Hello,

We sell toys online and want a small flying drone inside a soccer-ball cage, with a band of coloured light round its middle that shows from every side. It is for children of eight and up, flying indoors or outside in dry, still air. It is a cheap product, and we expect to sell 200,000 a year.

Most of our returns come from broken blades, crushed parcels and dead batteries. The drone has to survive an 850 mm fall onto a hard floor, landing on any side, and fly again. It may also be dropped in its parcel straight from a cold van. It must fit our carton, which is 170 mm inside in each direction, with padding all round. Ready to fly, it should weigh no more than 70 g.

Our transport papers cover a 3.7 V lithium supply. Plan on about 16 W in normal flight and six minutes on a charge. It should charge from an ordinary USB-C lead in under two hours, without being opened. It has to pair with our existing 2.4 GHz handset.

We want to post spares instead of replacing whole drones. A parent with a small screwdriver should be able to change a propeller, a motor or the battery. Under EN IEC 62115 the battery may be reached only with a tool, and the fastenings must stay with the part that comes off.

Please send us a proposal.

**Design reasoning**

**What the brief comes down to**

- Fall: 52 g is the design mass, but adding up the pieces gives nearer 60 g, so I use 60 g. 0.060 kg × 9.81 × 0.85 m = 0.50 J, from any direction, also in the cold.
- Energy: 16 W × 0.1 h = 1.6 Wh, or 432 mAh at 3.7 V.
- Size: a 150 mm ball leaves 10 mm of padding on each side of the carton.
- Volume: 200,000 a year pays for injection moulds. A cheap product wants moulds without slides, and few pieces.

**Layout**

| Choice | Taken | Alternative | Why it loses |
|---|---|---|---|
| Lift | Four 44 mm rotors | Two coaxial rotors of about 134 mm | They have 2.3 times the disc area, but need nested shafts and a tilting mechanism. Four fixed rotors steer by speed alone |
| Drive | Brushed motors, propeller on the shaft | Brushless motors | Each needs a three-phase controller; a brushed motor needs one transistor |
| Cage split | At the equator | Through the poles | The seam would cut the light band, and its strip, in two |
| Frame held by | The light ring | A cage half | The half could not come off without freeing the frame |

The ring is therefore the central hoop. The frame's four struts are screwed to it, and the two cage halves clamp it from above and below. Either half can come off for service while the rotors stay in place.

**Fitting the rotors into the ball**

The motors stand at 32 mm in x and y, 45.3 mm from the centre. The blade tips reach 67.3 mm and the cage legs begin at 72.1 mm, which leaves at least 4.8 mm. A 50 mm propeller would cut that to 1.8 mm, too little for a cage that must give. Neighbouring discs are 20 mm apart.

**Motor, torque and current**

The motor is a 7 × 20 mm coreless type with 0.56 mN m/A and 0.59 ohm. Speeds and currents are estimates, to be tested.

| | Hover | Full throttle |
|---|---|---|
| Speed | 29,500 rpm | 36,700 rpm |
| Current per motor | 1.4 A | 2.1 A |
| Torque (current × 0.56) | 0.78 mN m | 1.18 mN m |

The motor is rated at 1.0 mN m, with a 1.6 mN m peak. Hover is inside the rating; full throttle is not, and is for short bursts only. The controller so far steps in only at 3 A; it must also limit the time at full throttle, to be worked out from the motor's heating. The motor's own sleeve bearings carry the thrust, about 0.25 N at most (92 g of lift over four rotors, plus a tenth lost to the cage).

Full speed needs 2.15 V of back-EMF and 2.1 × 0.59 = 1.24 V, together 3.4 V at the motor. With 8.6 A through 75 milliohm of cell and leads, that takes 4.0 V, so it exists only on a fresh cell. I estimate 92 g of lift then, and 79 g on a half-empty cell.

A 500 mAh cell holds 1.85 Wh, which at 16 W lasts 6.9 minutes. Hover at 60 g takes about 4.5 A, or 16.7 W, and lasts 6.7. At 20 C the cell gives 10 A against the 8.6 A drawn. Its plug is rated at 9 A, only 5% above that estimate; if more is measured, the controller must cap the throttle.

**A cage that must give without reaching the blades**

Ribs are 0.9 mm thick, and the legs thicken to 2.1 mm at their feet. In the upper half the ribs swell inward to 1.25 mm between latitudes 32° and 62°, because a dome that folds in there lands on the rotors. The lower half has no blades behind it. The lowest piece inside, the battery cover, is 44 mm from the pole, so these ribs stay at 0.9 mm.

The upper opening is 60 mm across. The charging socket stands upright in the body's tail, so the lead comes straight down through it. The lower opening is 67 mm, and the battery cover, about 36 × 40 mm, passes through.

**Light all round**

An LED strip stands in a channel behind the ring's 0.8 mm translucent face. At 20 mm pitch, 23 LEDs fill the 460 mm circle. Five pads, 16 × 15 mm, widen the lit face in the cage's tall windows.

**Pieces and processes**

| Piece | Material | Process | What it asks of the shape |
|---|---|---|---|
| Cage halves | PP, impact copolymer | Injection moulded along the pole | Each half narrows from band to pole |
| Light ring | PP, clarified impact copolymer | Injection moulded along its axis | Channel open above, 0.65° draft |
| Frame | PA6 | Injection moulded | Wire channels open below |
| Motor caps | PP | Injection moulded | Snaps formed through their own windows |
| Propellers, two of each hand | PP | Injection moulded along the axis | Blades open to both mould halves |
| Canopy, button | ABS | Injection moulded | Posts and collar along the pull |
| Battery cover | PA6 | Injection moulded | 1° draft |
| Battery pad, barometer pad | Foam | Die-cut | Flat outlines |
| Flight board | FR4 | Etched, placed, reflowed | Small parts on top, low sockets below |

PP suits the pieces that bend far; the copolymer keeps it tough in the cold. The frame is PA6 because each motor sheds 1.4² × 0.59 = 1.2 W in hover into its sleeve.

**Bought parts and wiring**

Motors, cell, strip, LEDs, switch, sockets, plugs, grommets, screws and inserts are bought. One size of thread-forming screw, 1.2 × 6, serves cage, ring and canopy. The board sits in four silicone grommets, away from the rotors' vibration. Shoulder screws set the squeeze.

Motor leads leave below each can and run in the channel under the arm to a plug beneath the board. The strip's lead follows the rear right strut and arm. The aerial is a quarter wave, 31 mm of wire under the canopy. No lead crosses a moving joint.

**Assembly and service**

1. Press inserts and motors into the frame and snap on the caps.
2. Screw down the board, then the canopy with button and barometer foam.
3. Screw the ring under the struts, drop in the strip and plug in the leads.
4. Press on the propellers. Pips mark the clockwise ones and their struts.
5. Close the cage with ten screws from below.
6. Plug in the cell and fit it with its cover through the lower opening.

The battery comes out after two screws, which stay in the cover. For a propeller or motor, ten screws free both cage halves; the propeller then pulls off and the motor cap unclips. A motor's plug is reached through the battery bay.

**Check against the brief**

| Target | Verdict |
|---|---|
| 170 mm carton with padding | Met: 150 × 150 × 129.5 mm |
| Parcel dropped cold, or crushed | Not shown: the padding has to be worked out, then tested cold |
| 70 g | Met on estimate without the rotor guards and stiffer ribs: 52 g planned, about 60 g by adding up the pieces; to be weighed with both |
| 3.7 V, 16 W, six minutes | 6.7 minutes to an empty cell at 60 g, but less than six above about 64 g, which the rotor guards and stiffer ribs may pass; to be tested with both |
| USB-C, under two hours, unopened | Estimated 80 minutes at 0.46 A; to be tested |
| Dead batteries | The cell's protection board stops over- and undercharge; the cell's life in cycles at 4.5 A isn't known and has to be tested |
| 850 mm fall, any side, also cold | Not met on estimate at about 40° from the top pole; other sides to be tested; see below |
| 2.4 GHz handset | Radio and aerial provided; I need your handset's protocol, then pairing is to be tested |
| Light from every side | Met: LEDs all round |
| Children of eight and up | Not met: a child's fingers can reach the blades; see below |
| Spares with a small screwdriver | Met in layout; the grip of motors, caps and propellers by hand is to be tested |
| EN IEC 62115 | Battery access met in layout; the rest to be tested |
| 200,000 a year | Met by process: moulded, die-cut and bought parts |
| Cheap | Not costed: pieces and moulds have to be priced, and I need your target |

Weak spots, all still open:

- Near the top pole, the cage should absorb about 0.5 J before it reaches a blade. At about 40° from the pole I estimate only 0.33 J, so a rib may touch the blades for an instant. The upper ribs must be stiffened from there to the pole until they take the whole fall at the 70 g limit, 0.070 kg × 9.81 × 0.85 m = 0.58 J, before they reach a rotor guard; their thickness has to be worked out and drop-tested, and it adds grams.
- A higher fall square on the top may leave the dome folded in, to be pushed out by hand.
- A fall on the side strains ring and frame by about 4%, with 7% at a corner of a strut's shoe. Ring and cage ribs may keep a slight set. The shoe's corners, sharp in the model, must be rounded and the strain worked out again; first mouldings must then show this, also in the cold.
- Lift is 1.5 times the 60 g on a fresh cell but only 1.3 times on a half-empty one. The rotor guards and stiffer ribs lower both. Six minutes on 1.85 Wh allow 18.5 W. Power rises with weight to the power of 1.5, so that carries 60 × (18.5 / 16.7)^(2/3) = 64 g, and guards and ribs together may cost 4 g, lost lift included.
- A child's fingers can pass through the windows. The cage keeps blades off walls and floors, not off a hand pushed inside. Each rotor therefore needs a removable guard that a child's finger can't get through from any side; its gaps, and its room in the 4.8 mm between blades and cage, have to be worked out and tested, and it costs lift and some of those 4 g. The model that follows has neither these guards nor the stiffer ribs, and it can't be released without both.
- Brushed motors wear out, which is why they can be changed.

design.py (build123d, millimetres) builds the pieces and their assembly, and ends with product, the parts list, where each made piece names the folder of its shop programs. Its other words: bodies: what moves as one, the first standing still; joins: how the copies of a body hold; joints: a tree, each at 0 in the pose drawn; holds_by: the pair that keeps a setting, or hand, or load; flexible: thin and springy; followers: pushed along until they touch; cables: drawn only; order: each copy with the way it comes from, and how far; show: about six seconds of the product at work; yearly: how many are made in a year; spec: the ratings, loads, sizes and flows of such a product; drives: what moves each axis; balances: it walks, flies, swims or balances. Part 1 of 2:

FILE: design.py
"""Caged soccer-ball mini drone: four coreless rotors in a moulded ball with a light band round its equator."""

import functools
import math
from typing import NamedTuple

from build123d import *

# The nose points to -y. Heights count from the middle of the light band, where cage, frame and canopy part.
# A longitude is the angle from the nose toward +x.

LOW = (Align.CENTER, Align.CENTER, Align.MIN)
HIGH = (Align.CENTER, Align.CENTER, Align.MAX)
CORNERS = [(-1, -1), (1, -1), (1, 1), (-1, 1)]  # front left, front right, rear right, rear left
WALL = 0.8  # of the frame
PLAY = 0.15  # between mouldings

# One size of thread-forming screw holds cage, ring and canopy; PP takes the smaller pilot
SCREW_D, SCREW_L, SCREW_HEAD_D, SCREW_HEAD_H = 1.2, 6, 2.3, 1
PILOT_D, PP_PILOT_D, CLEAR_D, BOSS_D = 0.95, 0.85, 1.4, 3
LEAD_IN = 0.3

# Light ring: the hoop that carries the frame and both cage halves. The strip stands in a channel behind its closed face.
RING_R, RING_H = 75, 5.6
RING_WALL, RING_DRAFT = 0.8, 0.65
CHANNEL_H, CHANNEL_W, CHANNEL_WALL = 3.6, 1.1, 0.7
RING_BORE = RING_R - RING_WALL
CHANNEL_R, CHANNEL_Z = RING_BORE - CHANNEL_W - CHANNEL_WALL, CHANNEL_WALL - CHANNEL_H / 2  # its inner face and its floor
SECTORS = 5
SECTOR = 360 / SECTORS
PAD_W, PAD_H, PAD_CORNER, PAD_BLEND = 16, 15, 5.5, 1
STRIP_R, STRIP_T, STRIP_W = 73.2, 0.2, 2.7
LED_W, LED_T, LED_STEP = 1.5, 0.65, 20  # 1515 package, 50 to the metre
LED_GLOW = ["red", "yellow", "green", "cyan", "violet", "cyan", "violet", "red", "orange", "yellow", "green", "cyan",
            "violet", "orange", "blue", "red", "yellow", "green", "green", "orange", "red", "blue", "blue"]
LED_PITCH = math.degrees(LED_STEP / (STRIP_R + STRIP_T / 2))
FIRST_LED = -13.5 * LED_PITCH  # two LEDs flank the front pad
STRIP_START, STRIP_GAP = FIRST_LED - LED_PITCH / 2, 4.5  # degrees; it is fed beside the rear right strut, and its tail is trimmed

# Cage
CAGE_R = 74.6  # where the legs meet the band
SHOULDER_Z = RING_H / 2 + 0.1
CAGE_WALL, POLE_LAND = 0.9, 0.8  # the ribs' thickness and the flat that it stands on
BELT_WALL, BELT_FROM, BELT_TO = 1.25, 32, 62  # between these latitudes the upper ribs swell inward, to keep a fall off the rotors
LEG_AT = 15  # longitude from the middle of each tall window
LEG_FOOT, LEG_WAIST, LEG_TOP = 1.5, 1.25, 1.75  # half widths in degrees; the waist gives both mould halves draft
LEG_FLARE = 2  # degrees; each leg blends into its foot on the arch's side, since no mould forms a boss behind it
LEG_INNER_R, LEG_DRAFT = 72.5, 3  # the legs thicken inward toward their feet
FOOT_R, FOOT_TOP, FOOT_D = 74, 3.2, 3.8  # the feet lie on the ring's channel, behind its face
FOOT_SCREW_R, FOOT_REACH, FOOT_NECK = 71, 5, 2.1  # degrees from a leg to its screw and to the root of its lug
FOOT_SCREWS = [k * SECTOR + side * (LEG_AT + FOOT_REACH) for k in range(SECTORS) for side in (-1, 1)]
SPIGOT_D, SPIGOT_PLAY = 2.6, 0.3  # the spigots of both halves enter one socket of the ring


class Half(NamedTuple):
    """A cage half, pole up. A window is the right half of its outline, as (longitude, latitude, corner radius)."""
    pole: float
    centre: float
    spigot: float
    hole: float
    belt: bool
    tall: list
    arch: list
    hexagon: list
    triangle: list

    @property
    def radius(self):
        return math.hypot(CAGE_R, SHOULDER_Z - self.centre)

    @property
    def opening(self):
        return math.sqrt(self.radius ** 2 - (self.pole - self.centre) ** 2) - POLE_LAND


TALL_SIDE = [LEG_AT - w for w in (LEG_FOOT, LEG_WAIST, LEG_TOP)]
ARCH_SIDE = [SECTOR / 2 - LEG_AT - w for w in (LEG_FOOT + LEG_FLARE, LEG_FOOT, LEG_WAIST, LEG_TOP)]
UPPER = Half(pole=70, centre=2, spigot=2.7, hole=PP_PILOT_D, belt=True,
             tall=[*zip(TALL_SIDE, (-4, 13, 20), (0, 0, 3.5))],
             arch=[*zip(ARCH_SIDE, (0, 3, 13, 22), (0, 4, 0, 10)), (14, 28, 25), (6, 31.5, 14)],
             hexagon=[(13, 23.5, 5), (21, 30.5, 30), (33, 37.5, 5), (26, 49, 45), (13, 59, 16)],
             triangle=[(0, 40.5, 2), (8, 52, 40), (20, 61, 3.5)])
LOWER = Half(pole=59.5, centre=-7.5, spigot=0.8, hole=CLEAR_D, belt=False,
             tall=[*zip(TALL_SIDE, (3, 16, 24.5), (0, 0, 3.5))],
             arch=[*zip(ARCH_SIDE, (7, 10.5, 16, 26), (0, 4, 0, 8)), (13, 31.5, 25), (5, 35, 10)],
             hexagon=[(13, 28, 5), (22, 34.5, 30), (33, 39.5, 4), (25, 48.5, 45), (12, 56.5, 16)],
             triangle=[(0, 42, 2), (8, 51, 40), (19, 57.5, 2.5)])
BAND_Z = LOWER.pole

# Rotors
MOTOR_AT = 32  # from the centre, in x and in y
MOTOR_R = MOTOR_AT * math.sqrt(2)
MOTOR_D, MOTOR_L, MOTOR_TOP = 7, 20, 7.3  # coreless motor 7 x 20
SHAFT_D, SHAFT_OUT, MOTOR_NOSE_D = 1, 5, 2.5
PROP_D = 44
PROP_PITCH, BLADE_STEEPEST = 28, 30
BLADE = [(0.8, 2.4), (3.5, 3.6), (6.5, 5.6), (10, 7), (14, 7.2), (17.5, 6.4), (20, 5), (21.5, 3), (PROP_D / 2, 1.4)]  # radius, chord
BLADE_T, BLADE_EDGE, BLADE_Z = 0.9, 0.5, 2.4  # its flat underside crosses the axis BLADE_Z above the hub's foot
HUB_Z, HUB_D, HUB_H, SPINNER_D, SPINNER_H = 8.9, 3.8, 4.1, 3.3, 1.4
HUB_BORE, HUB_GRIP = SHAFT_D + 0.04, SHAFT_D - 0.08  # three flats in the bore are crushed by the 1 mm shaft
HUB_DEPTH = MOTOR_TOP + SHAFT_OUT - HUB_Z
DIMPLE_D, DIMPLE_H = 1.4, 1
PIP_D, PIP_H, PIP_AT = 1.2, 0.3, 4.5  # a pip marks each clockwise blade, and the strut beside its motor
PROP_POSE = [135, 45, -33, 33]

# Frame
BODY_W, BODY_CORNER, BODY_DEPTH, BODY_DRAFT = 32, 5.5, 6.4, 2
BODY_L = 50
FLOOR_Z, FLOOR_T = -5.4, 0.8
SHELF_Y, TAB_W, TAB_ENDS = 16.4, 8, (-12, 15.2)  # end shelves, and a flat tab from each over the cell
LEDGE_X, LEDGE_W, LEDGE_L = 14.5, 2, 14
BEAM_W, BEAM_TOP, BEAM_WALL, KNEE_X = 4.3, -1.6, 1, 13.9  # a cross beam on each shelf ties the left arm to the right
ARM_W, ARM_TOP, ARM_BOTTOM = 4.6, 2.9, -3
ARM_CHANNEL_W, STRUT_GROOVE_W, STRUT_GROOVE_TOP = 2.6, 1, 1.2
GUSSET_FROM, GUSSET_TO = 26, 34  # the arms deepen toward the body between these radii
WEDGE_FROM, WEDGE_T, WEDGE_END = 6, 1.6, 2.5  # a wedge ends in the arm's flange, so far in y from the diagonal
STRUT_W, STRUT_BOTTOM, STRUT_TOP = 3, -1.2, 2.6
STRUT_ROOT, STRUT_TAPER_TO = -2.6, 60  # the struts deepen toward their sleeves, and so bend evenly in a fall
BLOCK_W, BLOCK_SCREW_R = 3.6, 70.3  # each strut ends in a block, which stands in a shoe of the ring
BLOCK_END = CHANNEL_R - 0.1
BLOCK_START = 2 * BLOCK_SCREW_R - BLOCK_END
SHOE_FLOOR, SHOE_PLAY = 1.2, 0.1
LIGHT_LEAD_D, LEAD_CLIPS, CLIP_L = 1.2, (55, 59), 2  # two clips on the rear right strut pinch the strip's lead
WIRE_NOTCH_Z, ROOT_T = -3.2, 2.2  # leads pass under the wall and under a web that ties the arm's flanges
SLEEVE_D, SLEEVE_DRAFT = 8.8, 0.6
SLEEVE_BORE, SLEEVE_LEDGE_D, BEAD_W, BEAD_Z = MOTOR_D - 0.09, 5.4, 1, 1.9
SLEEVE_FLOOR = MOTOR_TOP - MOTOR_L  # the sleeves reach well below the band, to take 20 mm cans
SLEEVE_SLOT_W, SLEEVE_SLOT_TOP, FLUTE_DEPTH = 1.2, -1.2, 0.25  # a flute carries the outer slot on up to the cap
INNER_SLOT_TOP = -3.6  # the slot beside the arm ends below it
LUG_R, LUG_W, LUG_H = 5, 1.4, 1.8
POST_AT, POST_D, POST_SPLIT, POST_TOP = (11.8, 22.5), 3.2, -3, 2.6
VENT_FROM, VENT_W, VENT_H = 5.4, 2.1, 2.8  # along each cut corner; open to the seam
COVER_SCREW_X, COVER_EAR_D, COVER_BOSS_D = 16.2, 3.8, 4.6
INSERT_D, INSERT_L = 2.6, 2.5  # brass insert M1.6

# Motor cap
CAP_D, CAP_TOP, CAP_RIM_W, CAP_DISH = 9, 8.6, 0.9, 0.4
CAP_BORE, CAP_ROOF = MOTOR_D + 0.2, MOTOR_TOP + 0.2
STIRRUP_R, STIRRUP_T, STIRRUP_W, STIRRUP_TOP, STIRRUP_BAR = 4.6, 0.8, 3.4, 4.4, 1
STIRRUP_GAP, STIRRUP_LEDGE = LUG_W + 0.4, -0.25  # its bar catches under the sleeve's lug

# Canopy. A facet is an edge in plan, the height of that edge, and the slope at which it rises inward.
SKIRT_H, DECK_Z, CANOPY_TOP = 3.2, 4.6, 8
CANOPY_WALL = 1
CANOPY_PILOT = SCREW_L + FLOOR_Z - POST_SPLIT + 0.8
SIDE_X, END_Y = BODY_W / 2, BODY_L / 2
RIM = [(0, -END_Y), (SIDE_X - BODY_CORNER, -END_Y), (SIDE_X, BODY_CORNER - END_Y),
       (SIDE_X, END_Y - BODY_CORNER), (SIDE_X - BODY_CORNER, END_Y), (0, END_Y)]
HUMP = [(0, -20.5), (5.5, -20.5), (10.3, -14), (14.3, 4), (14.3, 8), (0, 8)]
SKIRT_FACETS = [(a, b, 0, 90 - BODY_DRAFT) for a, b in zip(RIM, RIM[1:])]
DECK_FACETS = [(a, b, SKIRT_H, 20) for a, b in zip(RIM, RIM[1:])]
HUMP_FACETS = [(a, b, DECK_Z, slope) for a, b, slope in zip(HUMP, HUMP[1:], (37, 48, 48, 48, 88))]
TAIL_FACETS = [((0, 1), (12, 1), DECK_Z, 50), ((12, 1), (15, 4), DECK_Z, 55), ((15.2, 0), (15.2, 20), SKIRT_H, 77),
               ((14.4, 0), (14.4, 20), 6.6, 30), (RIM[3], RIM[4], SKIRT_H, 55), (RIM[4], RIM[5], DECK_Z, 35)]
BUTTON_AT, BUTTON_D, BUTTON_PROUD = (0, -7.5), 6, 0.7
BUTTON_FLANGE_D, BUTTON_STEM_D = 7.6, 1.6
GUIDE_BORE, GUIDE_L = BUTTON_D + 0.2, 3  # a collar under the roof keeps the button upright
BEZEL_D, BEZEL_W, BEZEL_DEPTH = 11, 0.6, 0.2
LAMP_D, LAMP_Y = 3, -21  # 3 mm LED; the back of its flange

# Battery and its cover
COVER_W, COVER_BOTTOM, COVER_DRAFT = 28, -15.6, 1
COVER_L, COVER_CORNER, COVER_WALL = 39.6, 2, 0.65  # the cell has room all round, and its ends meet flat walls
COVER_FLANGE_W, COVER_FLANGE_L, COVER_FLANGE_T = 29.6, 31, 1
COVER_VENTS, COVER_VENT_L, COVER_VENT_W = (-16, -13, 13, 16), 15, 1.4
# Captive M1.6 screws: the thread is wound through the ear once, and the neck then lets it back right out of the insert
CAPTIVE_D, CAPTIVE_HEAD_D, CAPTIVE_NECK_D, CAPTIVE_NECK_L, EAR_HOLE_D = 1.6, 3, 1, 3.6, 1.3
CELL_W, CELL_L, CELL_T, CELL_BOARD = 25, 37, 7.5, 4  # pouch cell 752535, as long as it is sold with its protection board
CELL_PAD = (16, 20, 3)  # soft foam, squeezed by a third: it holds the loose cell under the tabs, and gives as it swells
CELL_Z = FLOOR_Z - CELL_T

# Flight board and what stands on it
BOARD_W, BOARD_L, BOARD_T, BOARD_CORNER = 27, 41.6, 0.8, 3.2
BOARD_TAB_W, BOARD_TAB_END = 12, 23.7
BOARD_HOLES, BOARD_HOLE_D = [(x * 8.3, y * 18.3) for x, y in CORNERS], 2.6
GROMMET_D, GROMMET_T, GROMMET_SQUEEZED, BOARD_PLAY = 3.6, 0.5, 0.4, 0.3  # its flanges, and the room round what the board carries
SHOULDER_D, SHOULDER_L, BOARD_THREAD_L = 1.8, BOARD_T + 2 * GROMMET_SQUEEZED, 3  # a board screw's shoulder seats on the boss and sets the squeeze
BOARD_BOSS_Z, BOARD_PILOT = -BOARD_T - GROMMET_SQUEEZED, BOARD_THREAD_L + 0.5
LAMP_Z = -BOARD_T - 0.25  # the nose lamp's legs lie on the board's underside
SWITCH_H, SWITCH_TRAVEL = 1.9, 0.2
BUTTON_PLAY = 0.4  # above its flange, so that no stack of tolerances holds the switch down
BUTTON_FLANGE_Z = CANOPY_TOP - GUIDE_L - BUTTON_PLAY - CANOPY_WALL - SWITCH_H  # from the stem's foot, which rests on the switch
BARO_AT, FOAM_W, FOAM_T, FOAM_SQUEEZED, FOAM_CORNER = (-7.5, 0), 6, 4, 2.8, 1
AERIAL_AT, AERIAL_D = (4.4, -18.4), 0.6
USB_W, USB_T, USB_H, USB_Y = 8.94, 3.16, 8, 20.4  # upright USB Type-C receptacle: the lead comes straight down through the open pole
USB_LEGS, USB_LEG_HOLE = [(x * 2.4, y * 2.15) for x, y in CORNERS], 0.7


class Connector(NamedTuple):
    """A low socket under the board. Its plug snaps in from below, and the leads leave along +x."""
    poles: int
    pitch: float = 1.2
    length: float = 4.5
    height: float = 1.55
    wall: float = 0.4
    pin: float = 0.4

    @property
    def width(self):
        return self.poles * self.pitch + 1.8

    @property
    def pins(self):
        return [(k - (self.poles - 1) / 2) * self.pitch for k in range(self.poles)]


MOTOR_PLUG, LIGHT_PLUG = Connector(2), Connector(3)  # Molex Pico-EZmate 78171 and 78172
MOTOR_SOCKET_AT = 7.6  # on the diagonals
DIAGONALS = [math.degrees(math.atan2(y, x)) for x, y in CORNERS]
MOTOR_SOCKETS = [Location((x * MOTOR_SOCKET_AT, y * MOTOR_SOCKET_AT, -BOARD_T), (0, 0, turn)) for (x, y), turn in zip(CORNERS, DIAGONALS)]
LIGHT_SOCKET = Location((6, 0, -BOARD_T))

# The battery's BT2.0 socket hangs on a pigtail that comes out to the open pole; stowed, it lies under the board
BT_W, BT_H, BT_SOCKET_L, BT_DEPTH, BT_GRIP, BT_PIN_D, BT_PINS = 5.9, 3.6, 8, 4, 4, 1, (-1, 1)
BT_Y, BT_Z = 12.1, (FLOOR_Z - BOARD_T) / 2
PIGTAIL_PADS, PIGTAIL_HOLE_D, BATTERY_LEAD_D = [(-1.3, 3), (1.3, 3)], 1.1, 1.6  # 22 AWG silicone wire


def lean(height, degrees):
    return abs(height) * math.tan(math.radians(degrees))


def heading(longitude, latitude=0):
    a, b = math.radians(longitude), math.radians(latitude)
    return Vector(math.sin(a) * math.cos(b), -math.cos(a) * math.cos(b), math.sin(b))


def facing(longitude, radius):
    """An upright plane that looks outward at that longitude."""
    return Plane(heading(longitude) * radius, x_dir=heading(longitude + 90), z_dir=heading(longitude))


def across(start, end):
    """An upright plane at start that looks toward end."""
    way = (end - start).normalized()
    return Plane(start, x_dir=Vector(0, 0, 1).cross(way), z_dir=way)


def four(x, y, z=0):
    return [Vector(sx * x, sy * y, z) for sx, sy in CORNERS]


MOTORS = four(MOTOR_AT, MOTOR_AT)
BLOCKS = [motor.normalized() * BLOCK_SCREW_R for motor in MOTORS]


# ---------------------------------------------------------------- cage

def cage_window(half, corners):
    """The cone from the ball's centre that cuts one window, facing the nose."""
    corners = corners + [(-lon, lat, r) for lon, lat, r in reversed(corners) if lon]
    latitudes = [lat for _, lat, _ in corners]
    middle = heading(0, (min(latitudes) + max(latitudes)) / 2)
    up = middle.cross(Vector(1, 0, 0))
    rays = [heading(lon, lat) * (half.radius / heading(lon, lat).dot(middle)) for lon, lat, _ in corners]
    points = [Vector(ray.X, ray.dot(up)) for ray in rays]
    with BuildPart() as cone:
        for size in (0.75, 1.05):
            with BuildSketch(Plane(Vector(0, 0, half.centre) + middle * half.radius * size, x_dir=(1, 0, 0), z_dir=middle)) as outline:
                Polygon(*[point * size for point in points], align=None)
                for point, (_, _, radius) in zip(points, corners):
                    if radius:
                        fillet(outline.vertices().sort_by_distance(point * size)[0], radius * size)
        loft(ruled=True)
    return cone.part


def cage_windows(half):
    """Each kind of window, with the longitude of its first copy."""
    return [(half.tall, 0), (half.arch, SECTOR / 2), (half.hexagon, 0), (half.triangle, SECTOR / 2)]


def cage_inside(half):
    """The section of the ball's inside. Over the belt it follows a flatter arc."""
    stations = [(BELT_FROM, CAGE_WALL), ((BELT_FROM + BELT_TO) / 2, BELT_WALL), (BELT_TO, CAGE_WALL)]
    with BuildSketch() as inside:
        with Locations((0, half.centre)):
            Circle(half.radius - CAGE_WALL)
            if half.belt:
                arc = Edge.make_three_point_arc(*[Vector(half.radius - wall, 0).rotate(Axis.Z, latitude) for latitude, wall in stations])
                with Locations(arc.arc_center):
                    Circle(arc.radius, mode=Mode.INTERSECT)
    return inside.sketch


def cage_room(half):
    """Half the section of the room inside: the ball, less the legs' thickening, and the pole's opening."""
    rise = half.pole - SHOULDER_Z
    with BuildSketch() as room:
        add(cage_inside(half))
        with Locations((0, SHOULDER_Z)):
            Polygon((0, 0), (LEG_INNER_R, 0), (LEG_INNER_R - lean(rise, LEG_DRAFT), rise), (0, rise), align=None, mode=Mode.INTERSECT)
            Rectangle(half.opening, rise, align=Align.MIN)
    return room.sketch


def cage_skin(half):
    """Half the section of the ball, from the band's edge to the flat pole."""
    with BuildSketch() as skin:
        with Locations((0, half.centre)):
            Circle(half.radius)
        with Locations((0, SHOULDER_Z)):
            Rectangle(2 * RING_R, half.pole - SHOULDER_Z, align=Align.MIN, mode=Mode.INTERSECT)
    return skin.sketch


def foot_lug():
    """Plan of the lug that leads from a leg's flank to its screw."""
    with BuildSketch() as lug:
        with Locations(heading(LEG_AT + FOOT_REACH) * FOOT_SCREW_R):
            Circle(FOOT_D / 2)
        with Locations(*[heading(LEG_AT + at) * (LEG_INNER_R + 0.6) for at in (FOOT_NECK + 0.4, FOOT_REACH)]):
            Circle(0.6)
        make_hull()
    return lug.sketch


def cage_feet(half):
    """Ten feet, alike in pairs. Each lies on the ring's channel, where it traps the strip, and its spigot enters the ring."""
    start, seat, tip = LEG_AT - LEG_FOOT, CHANNEL_H / 2, CHANNEL_H / 2 - half.spigot
    with BuildPart() as foot:
        with BuildSketch(Plane((0, 0, 0), x_dir=heading(start), z_dir=heading(start - 90))):
            Polygon((LEG_INNER_R, seat), (FOOT_R - LEAD_IN, seat), (FOOT_R, seat + LEAD_IN), (FOOT_R, SHOULDER_Z), (LEG_INNER_R, SHOULDER_Z), align=None)
        revolve(axis=Axis.Z, revolution_arc=LEG_FOOT + FOOT_REACH)
        with BuildSketch(Plane.XY.offset(seat)):
            add(foot_lug())
        extrude(amount=FOOT_TOP - seat)
        with Locations(heading(LEG_AT + FOOT_REACH) * FOOT_SCREW_R + Vector(0, 0, tip)):
            Cone(SPIGOT_D / 2 - lean(half.spigot, 1), SPIGOT_D / 2, half.spigot, align=LOW)
            chamfer(foot.edges().group_by(Axis.Z)[0], LEAD_IN)
            Cone(half.hole / 2 + 0.025, half.hole / 2 - 0.025, FOOT_TOP - tip, align=LOW, mode=Mode.SUBTRACT)
            if half.hole < SCREW_D:
                Cone(SCREW_D / 2 + 0.1, half.hole / 2, LEAD_IN, align=LOW, mode=Mode.SUBTRACT)
        mirror(about=Plane.YZ)
    with BuildPart() as feet:
        with PolarLocations(0, SECTORS):
            add(foot.part)
    return feet.part


def cage_half(half):
    with BuildPart() as cage:
        with BuildSketch(Plane.YZ):
            add(cage_skin(half))
            add(cage_room(half), mode=Mode.SUBTRACT)
        revolve(axis=Axis.Z)
        for corners, first in cage_windows(half):
            window = cage_window(half, corners)
            with PolarLocations(0, SECTORS, first):
                add(window, mode=Mode.SUBTRACT)
        add(cage_feet(half))
    return cage.part


def make_upper_cage():
    return cage_half(UPPER)


def make_lower_cage():
    return cage_half(LOWER)


# ---------------------------------------------------------------- light band

def ring_cutaway():
    """What one fifth of the ring's face lacks, seen from outside: all but its band and pad."""
    with BuildSketch() as kept:
        Rectangle(2 * RING_R, RING_H)
        RectangleRounded(PAD_W, PAD_H, PAD_CORNER)
        fillet([v for v in kept.vertices() if abs(v.X) <= PAD_W and abs(abs(v.Y) - RING_H / 2) < 1e-3], PAD_BLEND)
    with BuildSketch() as cutaway:
        Rectangle(2 * heading(SECTOR / 2 + 1).X * RING_R, 2 * PAD_H)
        add(kept.sketch, mode=Mode.SUBTRACT)
    return cutaway.sketch


def ring_shoe():
    """The seat of a strut's block, on +x. The block butts on the channel, and a screw from below draws it down."""
    room, floor = BLOCK_W + 2 * SHOE_PLAY, STRUT_BOTTOM - SHOE_FLOOR
    with BuildPart() as shoe:
        with BuildSketch(Plane.XY.offset(floor)), Locations((BLOCK_START, 0)):
            Rectangle(CHANNEL_R + CHANNEL_WALL / 2 - BLOCK_START, room + 2 * RING_WALL + 0.2, align=(Align.MIN, Align.CENTER))
        extrude(amount=CHANNEL_H / 2 - floor, taper=1)
        chamfer(shoe.edges().group_by(Axis.Z)[-1].sort_by(Axis.X)[0], 1.5)
        with BuildSketch(Plane.YZ.offset(CHANNEL_R)):
            right = [(room / 2, STRUT_BOTTOM), (room / 2 + 0.05, CHANNEL_H / 2 - LEAD_IN), (room / 2 + LEAD_IN, CHANNEL_H / 2)]
            Polygon(*right, *[(-y, z) for y, z in reversed(right)], align=None)
        extrude(amount=BLOCK_START - CHANNEL_R, mode=Mode.SUBTRACT)
        with Locations((BLOCK_SCREW_R, 0, -FOOT_TOP)):
            Cylinder(BOSS_D / 2, FOOT_TOP + floor, align=LOW)
            Cylinder(CLEAR_D / 2, FOOT_TOP, align=LOW, mode=Mode.SUBTRACT)
    return shoe.part


def make_light_ring():
    reach, half, socket = PAD_H / 2 + 1, CHANNEL_H / 2, (SPIGOT_D + SPIGOT_PLAY) / 2
    outer, back, taper = RING_R - lean(reach, RING_DRAFT), CHANNEL_R + CHANNEL_WALL, lean(CHANNEL_H, RING_DRAFT)
    with BuildPart() as ring:
        with BuildSketch(Plane.XZ):  # the face, then the channel behind it
            Polygon((RING_BORE + lean(reach - half, RING_DRAFT), -reach), (outer, -reach), (RING_R, 0), (outer, reach),
                    (RING_BORE + lean(reach - CHANNEL_Z, RING_DRAFT), reach), (RING_BORE, CHANNEL_Z),
                    (back, CHANNEL_Z), (back - taper, half), (CHANNEL_R, half), (CHANNEL_R - taper, -half), (RING_BORE, -half), align=None)
        revolve(axis=Axis.Z)
        with BuildSketch(*[facing(k * SECTOR, RING_R + 1) for k in range(SECTORS)]):
            add(ring_cutaway())
        extrude(amount=-RING_R / 3, mode=Mode.SUBTRACT)
        with Locations(*[heading(at) * FOOT_SCREW_R for at in FOOT_SCREWS]):  # sockets for the spigots
            Cone(socket + 0.6 + taper, socket + 0.6, CHANNEL_H)
            Cone(socket - taper, socket, CHANNEL_H, mode=Mode.SUBTRACT)
        shoe = ring_shoe()
        with PolarLocations(0, len(MOTORS), DIAGONALS[0]):
            add(shoe)
        with BuildSketch(facing(STRIP_START - STRIP_GAP / 2, back - CHANNEL_WALL / 2)):  # a dam between the strip's ends
            with Locations((0, CHANNEL_Z)):
                Rectangle(RING_WALL, STRIP_W / 2, align=(Align.CENTER, Align.MIN))
        extrude(amount=CHANNEL_W + CHANNEL_WALL)
    return ring.part


def make_light_strip():
    with BuildPart() as strip:
        with BuildSketch(Plane((0, 0, 0), x_dir=heading(STRIP_START), z_dir=heading(STRIP_START - 90))):
            with Locations((STRIP_R, CHANNEL_Z)):
                Rectangle(STRIP_T, STRIP_W, align=Align.MIN)
        revolve(axis=Axis.Z, revolution_arc=360 - STRIP_GAP)
    return strip.part


def make_strip_led():
    with BuildPart() as led:
        Box(LED_W, LED_W, LED_T, align=LOW)
        chamfer(led.faces().sort_by(Axis.Z)[-1].edges(), 0.1)
    return led.part


# ---------------------------------------------------------------- frame

def body_prism(z0, inset0, z1, inset1):
    """The body's eight-sided outline, set in by so much at two heights."""
    with BuildPart() as prism:
        for z, inset in ((z0, inset0), (z1, inset1)):
            with BuildSketch(Plane.XY.offset(z)) as outline:
                Rectangle(BODY_W - 2 * inset, BODY_L - 2 * inset)
                chamfer(outline.vertices(), BODY_CORNER - inset * (2 - math.sqrt(2)))
        loft(ruled=True)
    return prism.part


def beam_section(width, bottom, top):
    """Widest at the parting, with draft each way."""
    right = [(width / 2 - lean(z, 0.6), z) for z in (bottom, 0, top)]
    with BuildSketch() as section:
        Polygon(*right, *[(-x, z) for x, z in reversed(right)], align=None)
    return section.sketch


def slot_section(width, bottom, top):
    """A groove that is open below, with draft."""
    foot = width / 2 + lean(top - bottom, 0.6)
    with BuildSketch() as section:
        Polygon((-foot, bottom), (foot, bottom), (width / 2, top), (-width / 2, top), align=None)
    return section.sketch


@functools.cache
def frame_channels():
    """The wire channels under the arms, the notches that lead into the body, and the grooves that core the struts."""
    with BuildPart() as channels:
        for motor in MOTORS:
            with BuildSketch(across(motor, Vector())):
                add(slot_section(ARM_CHANNEL_W, -BODY_DEPTH - 1, ARM_TOP - WALL))
            extrude(amount=MOTOR_R - SIDE_X)
        add(body_prism(WIRE_NOTCH_Z, -ROOT_T, ARM_TOP, -ROOT_T - lean(ARM_TOP - WIRE_NOTCH_Z, 1)), mode=Mode.SUBTRACT)
        for motor, block in zip(MOTORS, BLOCKS):
            with BuildSketch(across(motor, block)):
                add(slot_section(STRUT_GROOVE_W, STRUT_ROOT - 1, STRUT_GROOVE_TOP))
            extrude(amount=BLOCK_START - MOTOR_R)
    return channels.part


def frame_arm():
    """One arm along +x with its strut and end block, before their channels are cut."""
    with BuildPart() as arm:
        with BuildSketch(Plane.YZ.offset(SIDE_X)):
            add(beam_section(ARM_W, -BODY_DEPTH, ARM_TOP))
        extrude(amount=MOTOR_R - SIDE_X)
        with BuildSketch(Plane.YZ.offset(MOTOR_R)):
            add(beam_section(STRUT_W, STRUT_ROOT, STRUT_TOP))
        extrude(amount=BLOCK_START - MOTOR_R)
        with BuildSketch(Plane.XZ):  # the underside rises in two ramps
            Polygon((GUSSET_FROM, -BODY_DEPTH), (BLOCK_START, -BODY_DEPTH), (BLOCK_START, STRUT_BOTTOM), (STRUT_TAPER_TO, STRUT_BOTTOM),
                    (MOTOR_R + SLEEVE_BORE / 2, STRUT_ROOT), (MOTOR_R, ARM_BOTTOM), (GUSSET_TO, ARM_BOTTOM), align=None)
        extrude(amount=ARM_W, both=True, mode=Mode.SUBTRACT)
        with BuildSketch(Plane.YZ.offset(BLOCK_START)):
            add(beam_section(BLOCK_W, STRUT_BOTTOM, ARM_TOP))
        extrude(amount=BLOCK_END - BLOCK_START)
        chamfer([edge for edge in arm.faces().sort_by(Axis.X)[-1].edges() if abs(edge.center().Y) < 0.1], LEAD_IN)
        with Locations((BLOCK_SCREW_R, 0, STRUT_BOTTOM)):
            Cylinder(PILOT_D / 2, ARM_TOP - STRUT_BOTTOM, align=LOW, mode=Mode.SUBTRACT)
            Cone(SCREW_D / 2 + 0.1, PILOT_D / 2, LEAD_IN, align=LOW, mode=Mode.SUBTRACT)
    return arm.part


def lead_clips():
    """Fingers on the far flank of a strut along +x, open below."""
    flank = STRUT_W / 2
    tip = flank + LIGHT_LEAD_D - 0.1
    with BuildPart() as clips:
        with BuildSketch(*[Plane.YZ.offset(at) for at in LEAD_CLIPS]):
            Polygon((flank - 0.2, 0), (tip, 0), (tip, STRUT_BOTTOM), (tip + WALL, STRUT_BOTTOM), (tip + WALL, WALL), (flank - 0.2, WALL), align=None)
        extrude(amount=CLIP_L / 2, both=True)
    return clips.part


@functools.cache
def frame_sleeve():
    """A motor's sleeve before it is bored, with the two lugs for the cap on its x axis."""
    radius, length = SLEEVE_D / 2, FLOOR_T - SLEEVE_FLOOR
    with BuildPart() as sleeve:
        Cone(radius, radius - lean(ARM_TOP, SLEEVE_DRAFT), ARM_TOP, align=LOW)
        Cone(radius - lean(length, SLEEVE_DRAFT), radius, length, align=HIGH)
        with BuildSketch(Plane.XZ):
            Polygon((-LUG_R, 0), (LUG_R, 0), (LUG_R, 0.4), (radius - 0.2, LUG_H), (0.2 - radius, LUG_H), (-LUG_R, 0.4), align=None)
        extrude(amount=LUG_W / 2, both=True)
    return sleeve.part


@functools.cache
def frame_hollows():
    """All that is sunk into the frame from above: motor seats, post seats, vents, room for the lamp, and the inserts' seats."""
    grip, length = SLEEVE_BORE / 2, ARM_TOP - SLEEVE_FLOOR
    mouth = grip + lean(length, SLEEVE_DRAFT)
    with BuildPart() as bead:
        with BuildSketch(Plane.XZ):
            Polygon((mouth, 0), (mouth + 0.1, ARM_TOP), (grip, BEAD_Z), align=None)
        extrude(amount=BEAD_W / 2, both=True)
    with BuildPart() as bore:  # the 7 mm can is gripped by the slotted lower end, and by four beads behind the mouth
        with Locations((0, 0, SLEEVE_FLOOR)):
            Cone(grip, mouth, length, align=LOW)
        with PolarLocations(0, 4, 25):
            add(bead.part, mode=Mode.SUBTRACT)
    with BuildPart() as hollows:
        with Locations(*MOTORS):
            add(bore.part)
        with Locations(*four(*POST_AT)):
            Cone(POST_D / 2 + 0.1, POST_D / 2 + 0.1 + lean(POST_SPLIT, 3), -POST_SPLIT, align=HIGH)
        for x, y in CORNERS:
            along = Vector(x, -y).normalized()
            with BuildSketch(Plane(Vector(x * (SIDE_X - BODY_CORNER), y * END_Y) + along * VENT_FROM, x_dir=along, z_dir=along.cross(Vector(0, 0, 1)))):
                Polygon((0, 0), (0.15, -VENT_H), (VENT_W, -0.6), (VENT_W + 0.05, 0), align=None)
            extrude(amount=WALL + 0.4, both=True)
        with BuildSketch(Plane.XZ.offset(END_Y)):
            with Locations((0, LAMP_Z)):
                Circle(LAMP_D / 2 + BOARD_PLAY)
                Rectangle(LAMP_D + 2 * BOARD_PLAY, LAMP_D, align=(Align.CENTER, Align.MIN))
            Rectangle(2 * LAMP_D, 2 * LAMP_D, align=(Align.CENTER, Align.MAX), mode=Mode.INTERSECT)
        extrude(amount=WALL + 0.4, both=True)
        with Locations((-COVER_SCREW_X, 0), (COVER_SCREW_X, 0)):
            Cylinder(INSERT_D / 2, INSERT_L, align=HIGH)
    return hollows.part


@functools.cache
def frame_room():
    """The room for the board, down to the shelves, less the cross beams."""
    shelf, near, far = FLOOR_Z + FLOOR_T, SHELF_Y + 0.1, SHELF_Y + BEAM_W - 0.2
    slant = (BOARD_W + BOARD_L) / 2 - BOARD_CORNER + 0.7  # x + y along a knee's slanted face
    with BuildPart() as room:
        add(body_prism(shelf, WALL + lean(shelf, BODY_DRAFT), 0, WALL))
        with BuildSketch(Plane.YZ):
            with Locations(*[(y * (SHELF_Y + BEAM_W / 2), shelf) for y in (-1, 1)]):
                Trapezoid(BEAM_W, BEAM_TOP - shelf, 89, align=(Align.CENTER, Align.MIN))
        extrude(amount=SIDE_X, both=True, mode=Mode.SUBTRACT)
        with BuildSketch(Plane.XY.offset(BEAM_TOP)):  # their ends rise to the rim, round the board's cut corners
            for x, y in CORNERS:
                corners = [(SIDE_X, near), (KNEE_X, near), (KNEE_X, slant - KNEE_X), (slant - far, far), (SIDE_X, far)]
                Polygon(*[(x * a, y * b) for a, b in corners][::-x * y], align=None)
        extrude(amount=-BEAM_TOP, mode=Mode.SUBTRACT)
    return room.part


def frame_wedges():
    """Wedges between each arm's root and the side wall."""
    with BuildPart() as wedges:
        for x, y in CORNERS:
            for z in (0, -BODY_DEPTH):
                wall = SIDE_X - lean(z, BODY_DRAFT)
                corners = [(wall - 0.4, WEDGE_FROM), (wall + WEDGE_T, wall + WEDGE_T - WEDGE_END), (wall - 0.4, wall - 0.4 - WEDGE_END)]
                with BuildSketch(Plane.XY.offset(z)):
                    Polygon(*[(x * a, y * b) for a, b in corners][::x * y], align=None)
            loft(ruled=True)
    return wedges.part


def make_frame():
    shelf, arm, clips = FLOOR_Z + FLOOR_T, frame_arm(), lead_clips()
    inner = WALL + lean(shelf, BODY_DRAFT)
    with BuildPart() as floor:  # two end shelves and two tabs; the plugs are reached between them
        add(body_prism(FLOOR_Z, WALL / 2, shelf, WALL / 2))
        Box(BODY_W, 2 * SHELF_Y, 2 * BODY_DEPTH, mode=Mode.SUBTRACT)
        with BuildSketch(Plane.XY.offset(FLOOR_Z)):
            Rectangle(TAB_W, 2 * SHELF_Y)
            with Locations((0, TAB_ENDS[0])):
                Rectangle(TAB_W, TAB_ENDS[1] - TAB_ENDS[0], align=(Align.CENTER, Align.MIN), mode=Mode.SUBTRACT)
            with Locations((-LEDGE_X, 0), (LEDGE_X, 0)):  # ledges bridge the seats of the cover's ears
                Rectangle(LEDGE_W, LEDGE_L)
        extrude(amount=FLOOR_T)
    with BuildPart() as frame:
        with PolarLocations(0, len(MOTORS), DIAGONALS[0]):
            add(arm)
        add(clips, rotation=(0, 0, DIAGONALS[2]))
        with Locations(*[motor + motor.normalized() * (SLEEVE_D / 2 + PIP_AT) + Vector(0, 0, STRUT_TOP) for motor in MOTORS[1::2]]):
            Cylinder(PIP_D / 2, PIP_H, align=LOW)
        add(body_prism(0, -PLAY, ARM_TOP + 1, -PLAY - lean(ARM_TOP + 1, 1)), mode=Mode.SUBTRACT)  # the arms stop at the canopy
        add(body_prism(-BODY_DEPTH, lean(BODY_DEPTH, BODY_DRAFT), 0, 0))
        add(frame_room(), mode=Mode.SUBTRACT)
        add(body_prism(-BODY_DEPTH, inner - 0.03, shelf, inner), mode=Mode.SUBTRACT)
        add(floor.part)
        add(frame_wedges())
        with BuildSketch(Plane.YZ):  # the beams are cored from below
            with GridLocations(2 * SHELF_Y + BEAM_W, 0, 2, 1):
                add(slot_section(BEAM_W - 2 * BEAM_WALL - 0.2, FLOOR_Z, BEAM_TOP - BEAM_WALL))
        extrude(amount=KNEE_X, both=True, mode=Mode.SUBTRACT)
        add(frame_channels(), mode=Mode.SUBTRACT)
        with Locations(*[Location(motor, (0, 0, turn + 90)) for motor, turn in zip(MOTORS, DIAGONALS)]):
            add(frame_sleeve())
        with Locations(*[(x, y, FLOOR_Z) for x, y in BOARD_HOLES]):  # bosses for the board
            Cone(GROMMET_D / 2 + 0.05, GROMMET_D / 2, BOARD_BOSS_Z - FLOOR_Z, align=LOW)
        with Locations(*[(x, y, BOARD_BOSS_Z) for x, y in BOARD_HOLES]):
            Cylinder(PILOT_D / 2, BOARD_PILOT, align=HIGH, mode=Mode.SUBTRACT)
        with Locations(*four(*POST_AT, FLOOR_Z)):  # lower halves of the corner posts
            Cylinder(POST_D / 2, POST_SPLIT - FLOOR_Z, align=LOW)
            Cylinder(CLEAR_D / 2, POST_SPLIT - FLOOR_Z, align=LOW, mode=Mode.SUBTRACT)
            Cylinder(SCREW_HEAD_D / 2 + 0.25, SCREW_HEAD_H, align=HIGH, mode=Mode.SUBTRACT)
        with Locations((-COVER_SCREW_X, 0, FLOOR_Z), (COVER_SCREW_X, 0, FLOOR_Z)):  # bosses and seats for the cover's ears
            Cone(COVER_BOSS_D / 2 - 0.06, COVER_BOSS_D / 2, -FLOOR_Z, align=LOW)
            Cone(CAPTIVE_D / 2 + 0.25, CAPTIVE_D / 2 + 0.15, -FLOOR_Z - INSERT_L, align=LOW, mode=Mode.SUBTRACT)
            Box(2 * BOSS_D, COVER_EAR_D + 2 * PLAY, COVER_FLANGE_T, align=HIGH, mode=Mode.SUBTRACT)
        add(frame_hollows(), mode=Mode.SUBTRACT)
        with Locations(*[motor + Vector(0, 0, SLEEVE_FLOOR) for motor in MOTORS]):
            Hole(SLEEVE_LEDGE_D / 2, 2 * FLOOR_T)
        for motor in MOTORS:  # the slots let the sleeve spring round the can
            for way, top in ((1, SLEEVE_SLOT_TOP), (-1, INNER_SLOT_TOP)):
                with BuildSketch(across(motor, motor + Vector(0, way * motor.Y))):
                    add(slot_section(SLEEVE_SLOT_W, SLEEVE_FLOOR - 2 * FLOOR_T, top))
                extrude(amount=SLEEVE_D / 2 + 0.1, mode=Mode.SUBTRACT)
            with Locations(motor + Vector(0, math.copysign(SLEEVE_D / 2, motor.Y), SLEEVE_SLOT_TOP)):
                Box(SLEEVE_SLOT_W, 2 * FLUTE_DEPTH, ARM_TOP - SLEEVE_SLOT_TOP, align=LOW, mode=Mode.SUBTRACT)
            with BuildSketch(across(motor, Vector())):  # the motor's leads leave through the ledge
                add(slot_section(ARM_CHANNEL_W, SLEEVE_FLOOR - 2 * FLOOR_T, SLEEVE_FLOOR + PLAY))
            extrude(amount=SLEEVE_D / 2 + 0.1, mode=Mode.SUBTRACT)
    return frame.part


def cap_room():
    with BuildPart() as room:
        with Locations((0, 0, ARM_TOP)):
            Cone(CAP_BORE / 2 + 0.05, CAP_BORE / 2, CAP_ROOF - ARM_TOP, align=LOW)
    return room.part


def make_motor_cap():
    with BuildPart() as cap:
        with Locations((0, 0, ARM_TOP)):
            Cone(CAP_D / 2, CAP_D / 2 - 0.05, CAP_TOP - ARM_TOP, align=LOW)
        fillet(cap.edges().group_by(Axis.Z)[-1], 0.4)
        with Locations((0, 0, CAP_TOP)):  # the top is dished inside a rim
            Cone(CAP_D / 2 - CAP_RIM_W - CAP_DISH, CAP_D / 2 - CAP_RIM_W, CAP_DISH, align=HIGH, mode=Mode.SUBTRACT)
        with Locations(*[(0, side * (STIRRUP_GAP + STIRRUP_W) / 4, ARM_TOP) for side in (-1, 1)]):  # shoulders of the stirrups
            Box(2 * STIRRUP_R, (STIRRUP_W - STIRRUP_GAP) / 2, STIRRUP_TOP - ARM_TOP, align=LOW)
        with BuildSketch(Plane.YZ.offset(STIRRUP_R), Plane.YZ.offset(-STIRRUP_R - STIRRUP_T)) as stirrup:
            with Locations((0, STIRRUP_TOP)):
                Rectangle(STIRRUP_W, STIRRUP_TOP - STIRRUP_LEDGE + STIRRUP_BAR, align=(Align.CENTER, Align.MAX))
            fillet(stirrup.vertices().group_by(Axis.Y)[0], 1.2)
            with Locations((0, STIRRUP_LEDGE)):
                Rectangle(STIRRUP_GAP, CAP_TOP, align=(Align.CENTER, Align.MIN), mode=Mode.SUBTRACT)
        extrude(amount=STIRRUP_T)
        chamfer([e for e in cap.edges().filter_by(Axis.Y) if abs(e.center().Z - STIRRUP_TOP) < 1e-3 and abs(e.center().X) > STIRRUP_R + 0.5], 0.6)
        add(cap_room(), mode=Mode.SUBTRACT)
        Hole(MOTOR_NOSE_D / 2 + 0.25, 2 * CAP_TOP)
    return cap.part


# ---------------------------------------------------------------- rotors

def blade_angle(radius):
    return min(math.atan(PROP_PITCH / (2 * math.pi * radius)), math.radians(BLADE_STEEPEST))


def propeller():
    """Turns anticlockwise, seen from above."""
    with BuildPart() as blade:
        for radius, chord in BLADE:
            y, rise = chord / 2 * math.cos(blade_angle(radius)), chord / 2 * math.sin(blade_angle(radius))
            crown = BLADE_EDGE + (BLADE_T - BLADE_EDGE) * min(chord / 4, 1)
            with BuildSketch(Plane((radius, 0, BLADE_Z), x_dir=(0, 1, 0), z_dir=(1, 0, 0))):
                with BuildLine():
                    Polyline((-y, BLADE_EDGE - rise), (-y, -rise), (y, rise), (y, BLADE_EDGE + rise))
                    ThreePointArc((y, BLADE_EDGE + rise), (0, crown), (-y, BLADE_EDGE - rise))
                make_face()
        loft()
    with BuildPart() as prop:
        Cylinder(HUB_D / 2, HUB_H, align=LOW)
        with Locations((0, 0, HUB_H)):
            Cone(SPINNER_D / 2 + 0.05, SPINNER_D / 2, SPINNER_H, align=LOW)
        fillet(prop.edges().group_by(Axis.Z)[-1], 0.3)
        with PolarLocations(0, 2):
            add(blade.part)
        with Locations((0, 0, HUB_H + SPINNER_H)):
            Cone(DIMPLE_D / 2 - 0.1, DIMPLE_D / 2, DIMPLE_H, align=HIGH, mode=Mode.SUBTRACT)
        with BuildSketch():
            Circle(HUB_BORE / 2)
            RegularPolygon(HUB_GRIP / 2, 3, major_radius=False, mode=Mode.INTERSECT)
        extrude(amount=HUB_DEPTH, mode=Mode.SUBTRACT)
        Cone(HUB_BORE / 2 + 0.25, HUB_GRIP / 2 - 0.05, 0.35, align=LOW, mode=Mode.SUBTRACT)
    return prop.part


def make_propeller_ccw():
    return propeller()


def make_propeller_cw():
    with BuildPart() as prop:
        add(propeller())
        mirror(about=Plane.XZ, mode=Mode.REPLACE)
        with Locations(*[(x, 0, BLADE_Z + BLADE_EDGE) for x in (-PIP_AT, PIP_AT)]):
            Cylinder(PIP_D / 2, BLADE_T - BLADE_EDGE + 2 * PIP_H, align=LOW)
    return prop.part


def make_motor_can():
    with BuildPart() as can:
        Cylinder(MOTOR_D / 2, MOTOR_L, align=HIGH)
        fillet(can.edges().group_by(Axis.Z)[-1], 0.4)
        Cylinder(MOTOR_NOSE_D / 2, 0.5, align=LOW)
        with Locations((0, 0, -MOTOR_L)):  # the brush cap lies inside the rim
            Cylinder(MOTOR_D / 2 - 0.5, 0.4, align=LOW, mode=Mode.SUBTRACT)
        with Locations((0, 0, 0.5)):
            Hole(SHAFT_D / 2 + 0.03, MOTOR_L - 1.5)
    return can.part


def make_motor_shaft():
    with BuildPart() as shaft:
        with Locations((0, 0, SHAFT_OUT)):
            Cylinder(SHAFT_D / 2, SHAFT_OUT + MOTOR_L - 3, align=HIGH)
        chamfer(shaft.edges().group_by(Axis.Z)[-1], 0.1)
    return shaft.part


# ---------------------------------------------------------------- canopy, button and battery cover

def faceted(facets, top, wall):
    """A block within the skirt, cut by the facets and their mirror images, all set in by wall."""
    with BuildPart() as block:
        Box(2 * BODY_W, 2 * BODY_L, top - wall, align=LOW)
        for a, b, z, slope in SKIRT_FACETS + facets:
            out = Vector(b[1] - a[1], a[0] - b[0]).normalized() * math.sin(math.radians(slope))
            for side in (1, -1) if out.X else (1,):
                plane = Plane((side * a[0], a[1], z), z_dir=(side * out.X, out.Y, math.cos(math.radians(slope))))
                split(bisect_by=plane.offset(-wall), keep=Keep.BOTTOM)
    return block.part


@functools.cache
def canopy_body(wall=0):
    """The low deck, the hump that carries the button, and the wider tail."""
    with BuildPart() as body:
        add(faceted(DECK_FACETS, DECK_Z, wall))
        add(faceted(HUMP_FACETS, CANOPY_TOP, wall))
        add(faceted(TAIL_FACETS, CANOPY_TOP, wall))
    return body.part


@functools.cache
def canopy_room():
    """The room under the canopy, less the posts, the button's guide and the ring that carries the barometer's foam."""
    with BuildPart() as room:
        add(canopy_body(CANOPY_WALL))
        with Locations(*four(*POST_AT)):
            Cone(POST_D / 2, POST_D / 2 + lean(CANOPY_TOP, 0.6), CANOPY_TOP, align=LOW, mode=Mode.SUBTRACT)
        with Locations((*BARO_AT, FOAM_SQUEEZED)):
            rise = CANOPY_TOP - CANOPY_WALL - FOAM_SQUEEZED
            Cone(FOAM_W / 2 - 0.4, FOAM_W / 2 - 0.35, rise, align=LOW, mode=Mode.SUBTRACT)
            Cone(FOAM_W / 2 - 0.4 - CANOPY_WALL, FOAM_W / 2 - 0.45 - CANOPY_WALL, rise, align=LOW)
        with Locations((*BUTTON_AT, CANOPY_TOP)):
            Cylinder(GUIDE_BORE / 2 + CANOPY_WALL, GUIDE_L, align=HIGH, mode=Mode.SUBTRACT)
    return room.part

@functools.cache
def canopy_notch():
    """The opening in the skirt for the nose lamp."""
    with BuildPart() as notch:
        with BuildSketch(Plane.XZ.offset(END_Y)):
            with Locations((0, LAMP_Z)):
                Circle(LAMP_D / 2 + BOARD_PLAY)
        extrude(amount=CANOPY_WALL + 0.4, both=True)
    return notch.part


def make_canopy():
    with BuildPart() as canopy:
        add(canopy_body())
        with Locations(*four(*POST_AT)):  # upper halves of the corner posts; they locate it in the frame
            Cone(POST_D / 2, POST_D / 2 - lean(POST_TOP, 2), POST_TOP, align=LOW)
            Cone(POST_D / 2 - 0.05, POST_D / 2, -POST_SPLIT, align=HIGH)
        add(canopy_room(), mode=Mode.SUBTRACT)
        add(canopy_notch(), mode=Mode.SUBTRACT)
        with Locations(*four(*POST_AT, POST_SPLIT)):
            Cylinder(PILOT_D / 2, CANOPY_PILOT, align=LOW, mode=Mode.SUBTRACT)
        with BuildSketch(Plane((*BUTTON_AT, CANOPY_TOP))):
            Circle(BEZEL_D / 2)
            Circle(BEZEL_D / 2 - BEZEL_W, mode=Mode.SUBTRACT)
        extrude(amount=-BEZEL_DEPTH, mode=Mode.SUBTRACT)
        with Locations((*BUTTON_AT, CANOPY_TOP)):
            Cylinder(GUIDE_BORE / 2, GUIDE_L, align=HIGH, mode=Mode.SUBTRACT)
        with BuildSketch(Plane.XY.offset(CANOPY_TOP)):  # the charging socket looks out of the tail
            with Locations((0, USB_Y)):
                RectangleRounded(USB_W + 2 * BOARD_PLAY, USB_T + 2 * BOARD_PLAY, 1.5)
        extrude(amount=DECK_Z - CANOPY_TOP, mode=Mode.SUBTRACT)
    return canopy.part


def button_room():
    with BuildPart() as room:
        with Locations((0, 0, BUTTON_FLANGE_Z)):
            Cone(BUTTON_D / 2 - CANOPY_WALL, BUTTON_D / 2 - CANOPY_WALL - 0.05, CANOPY_TOP + BUTTON_PROUD - CANOPY_WALL - SWITCH_H - BUTTON_FLANGE_Z, align=LOW)
    return room.part


def make_power_button():
    top = CANOPY_TOP + BUTTON_PROUD - SWITCH_H
    with BuildPart() as button:
        with Locations((0, 0, BUTTON_FLANGE_Z)):
            Cone(BUTTON_D / 2 + 0.02, BUTTON_D / 2 - 0.03, top - BUTTON_FLANGE_Z, align=LOW)
            fillet(button.edges().group_by(Axis.Z)[-1], 0.4)
            Cylinder(BUTTON_FLANGE_D / 2, CANOPY_WALL, align=LOW)
        add(button_room(), mode=Mode.SUBTRACT)
        Cone(BUTTON_STEM_D / 2 - 0.1, BUTTON_STEM_D / 2, top - CANOPY_WALL, align=LOW)
    return button.part


def cover_tub(wall):
    """The battery's tub, or with a wall the room inside it."""
    with BuildPart() as tub:
        for z in (COVER_BOTTOM + wall, FLOOR_Z):
            inset = wall + lean(z - FLOOR_Z, COVER_DRAFT)
            with BuildSketch(Plane.XY.offset(z)):
                RectangleRounded(COVER_W - 2 * inset, COVER_L - 2 * inset, COVER_CORNER - inset)
        loft(ruled=True)
        fillet(tub.edges().group_by(Axis.Z)[0], 1.4 - wall)
    return tub.part


def make_battery_cover():
    with BuildPart() as cover:
        add(cover_tub(0))
        with BuildSketch(Plane.XY.offset(FLOOR_Z)):  # flange and ears lie in the frame's rim
            RectangleRounded(COVER_FLANGE_W, COVER_FLANGE_L, 0.5)
            SlotCenterToCenter(2 * COVER_SCREW_X, COVER_EAR_D)
            with GridLocations(2 * COVER_SCREW_X, 0, 2, 1):
                Circle(EAR_HOLE_D / 2, mode=Mode.SUBTRACT)
        extrude(amount=-COVER_FLANGE_T)
        add(cover_tub(COVER_WALL), mode=Mode.SUBTRACT)
        with BuildSketch(Plane.XY.offset(COVER_BOTTOM)):
            with Locations(*[(0, y) for y in COVER_VENTS]):
                SlotOverall(COVER_VENT_L, COVER_VENT_W)
        extrude(amount=COVER_WALL, mode=Mode.SUBTRACT)
    return cover.part


# ---------------------------------------------------------------- board, supply and small parts

def board_outline():
    with BuildSketch() as outline:
        Rectangle(BOARD_W, BOARD_L)
        chamfer(outline.vertices(), BOARD_CORNER)
        Rectangle(BOARD_TAB_W, BOARD_TAB_END, align=(Align.CENTER, Align.MIN))
        fillet([v for v in outline.vertices() if abs(abs(v.X) - BOARD_TAB_W / 2) < 1e-3], 1)
    return outline.sketch


def make_flight_board():
    with BuildPart() as board:
        with BuildSketch():
            add(board_outline())
            for places, hole in ((BOARD_HOLES, BOARD_HOLE_D), (PIGTAIL_PADS, PIGTAIL_HOLE_D), ([AERIAL_AT], AERIAL_D),
                                 ([(x, USB_Y + y) for x, y in USB_LEGS], USB_LEG_HOLE)):
                with Locations(*places):
                    Circle(hole / 2, mode=Mode.SUBTRACT)
        extrude(amount=BOARD_T)
    return board.part


def plug_plan(plug, play):
    """The plug seen from above: it stands out at the leads' end, and one cut corner keys it."""
    with BuildSketch() as plan:
        with Locations((plug.wall, 0)):
            Rectangle(plug.length - play, plug.width - 2 * plug.wall - play)
        chamfer(plan.vertices().group_by(Axis.X)[0].sort_by(Axis.Y)[0], 0.5)
    return plan.sketch


def socket(plug):
    with BuildPart() as part:
        Box(plug.length, plug.width, plug.height - 0.15, align=HIGH)
        with BuildSketch(Plane.XY.offset(-plug.wall)):
            add(plug_plan(plug, 0))
        extrude(amount=-plug.height, mode=Mode.SUBTRACT)
        with Locations(*[(0, y, -plug.wall) for y in plug.pins]):
            Cylinder(plug.pin / 2, 2 * plug.pin, align=HIGH)
    return part.part


def lead_plug(plug):
    """Its contacts grip the socket's pins."""
    with BuildPart() as part:
        with BuildSketch(Plane.XY.offset(-plug.wall)):
            add(plug_plan(plug, 0.1))
        extrude(amount=plug.wall - plug.height)
        with Locations(*[(0, y, -plug.wall) for y in plug.pins]):
            Cylinder(plug.pin / 2 - 0.01, 2 * plug.pin + 0.1, align=HIGH, mode=Mode.SUBTRACT)
    return part.part


def make_motor_socket():
    return socket(MOTOR_PLUG)


def make_motor_plug():
    return lead_plug(MOTOR_PLUG)


def make_light_socket():
    return socket(LIGHT_PLUG)


def make_light_plug():
    return lead_plug(LIGHT_PLUG)


def battery_nose(play):
    """Looking into the battery's socket: one cut corner keys the plug."""
    with BuildSketch() as section:
        Rectangle(BT_W - 0.9 - play, BT_H - 0.9 - play)
        chamfer(section.vertices().group_by(Axis.Y)[0].sort_by(Axis.X)[0], 0.6)
    return section.sketch


def make_battery_socket():
    """Its mouth lies at the origin and looks along +x."""
    with BuildPart() as part:
        Box(BT_SOCKET_L, BT_W, BT_H, align=(Align.MAX, Align.CENTER, Align.CENTER))
        with BuildSketch(Plane.YZ):
            add(battery_nose(0))
            with Locations(*[(y, 0) for y in BT_PINS]):
                Circle(BT_PIN_D / 2, mode=Mode.SUBTRACT)
        extrude(amount=-BT_DEPTH, mode=Mode.SUBTRACT)
    return part.part


def make_battery_plug():
    with BuildPart() as part:
        Box(BT_GRIP, BT_W, BT_H, align=(Align.MIN, Align.CENTER, Align.CENTER))
        with BuildSketch(Plane.YZ):
            add(battery_nose(0.1))
            with Locations(*[(y, 0) for y in BT_PINS]):
                Circle(BT_PIN_D / 2 - 0.01, mode=Mode.SUBTRACT)
        extrude(amount=-BT_DEPTH)
    return part.part


def make_usb_socket():
    with BuildPart() as usb:
        with BuildSketch():
            RectangleRounded(USB_W, USB_T, 1.2)
        extrude(amount=USB_H)
        with BuildSketch(Plane.XY.offset(USB_H)):
            RectangleRounded(8.34, 2.56, 1)
            Rectangle(6.69, 0.7, mode=Mode.SUBTRACT)
        extrude(amount=-6.2, mode=Mode.SUBTRACT)
        with Locations(*[(x, y, -BOARD_T) for x, y in USB_LEGS]):
            Box(0.5, 0.3, BOARD_T + 1, align=LOW)
        with Locations((0, 0, 0.7)), GridLocations(2 * USB_LEGS[2][0], 0, 2, 1):  # the legs' shoulders
            Box(0.5, 2 * USB_LEGS[2][1], 0.3, align=LOW)
    return usb.part


def make_switch_body():
    with BuildPart() as body:
        Box(4.2, 2.8, 1.4, align=LOW)
        with GridLocations(0, 1.6, 1, 2):
            Box(4.6, 0.6, 0.2, align=LOW)
        with Locations((0, 0, 0.8 - SWITCH_TRAVEL)):
            Cylinder(1.15, 0.3 + SWITCH_TRAVEL, align=LOW, mode=Mode.SUBTRACT)
            Cylinder(0.85, SWITCH_H, align=LOW, mode=Mode.SUBTRACT)
    return body.part


def make_switch_plunger():
    with BuildPart() as plunger:
        with Locations((0, 0, 0.8)):
            Cylinder(1.1, 0.3, align=LOW)
            Cylinder(0.8, SWITCH_H - 0.8, align=LOW)
    return plunger.part


def make_nose_lamp():
    with BuildPart() as lamp:
        Cylinder(LAMP_D / 2, 5.2, align=LOW)
        fillet(lamp.edges().group_by(Axis.Z)[-1], LAMP_D / 2 - 0.1)
        Cylinder(1.9, 1, align=LOW)
        with GridLocations(2.54, 0, 2, 1):
            Box(0.5, 0.5, 3.5, align=HIGH)
    return lamp.part


def make_battery():
    with BuildPart() as cell:
        with Locations((0, CELL_BOARD / 2, 0)):
            Box(CELL_W, CELL_L - CELL_BOARD, CELL_T, align=LOW)
        fillet(cell.edges().filter_by(Axis.Y), 2)
        chamfer(cell.faces().sort_by(Axis.Y)[-1].edges(), 0.4)
        with Locations((0, (CELL_BOARD - CELL_L) / 2, CELL_T / 2)):  # protection board under tape
            Box(CELL_W - 1.5, CELL_BOARD, CELL_T - 1.5)
    return cell.part


def foam_pad(width, length, thickness):
    with BuildPart() as pad:
        with BuildSketch():
            RectangleRounded(width, length, FOAM_CORNER)
        extrude(amount=thickness)
    return pad.part


def make_battery_pad():
    return foam_pad(*CELL_PAD)


def make_barometer_foam():
    return foam_pad(FOAM_W, FOAM_W, FOAM_T)


def make_board_grommet():
    """Its waist lies in the board's hole, from z = 0 up."""
    with BuildPart() as grommet:
        Cylinder(BOARD_HOLE_D / 2, BOARD_T, align=LOW)
        with Locations((0, 0, -GROMMET_T), (0, 0, BOARD_T)):
            Cylinder(GROMMET_D / 2, GROMMET_T, align=LOW)
        Hole(SHOULDER_D / 2)
    return grommet.part


def cross_screw(shank, head_d, head_h=SCREW_HEAD_H):
    """A pan head with a cross recess. The shank is (radius, z) from the tip to the head."""
    with BuildPart() as screw:
        with BuildSketch(Plane.XZ):
            Polygon((0, shank[0][1]), *shank, (head_d / 2, 0), (head_d / 2, head_h - 0.45), (head_d / 2 - 0.4, head_h), (0, head_h), align=None)
        revolve(axis=Axis.Z)
        with Locations((0, 0, head_h)), PolarLocations(0, 2, 0, 180):
            Box(1.2, 0.3, 0.5, align=HIGH, mode=Mode.SUBTRACT)
    return screw.part


def make_screw():
    return cross_screw([(0.1, -SCREW_L), (SCREW_D / 2, 1 - SCREW_L), (SCREW_D / 2, 0)], SCREW_HEAD_D)


def make_board_screw():
    tip = -SHOULDER_L - BOARD_THREAD_L
    return cross_screw([(0.3, tip), (SCREW_D / 2, tip + 0.5), (SCREW_D / 2, -SHOULDER_L), (SHOULDER_D / 2, -SHOULDER_L), (SHOULDER_D / 2, 0)], GROMMET_D - 0.2, 0.7)
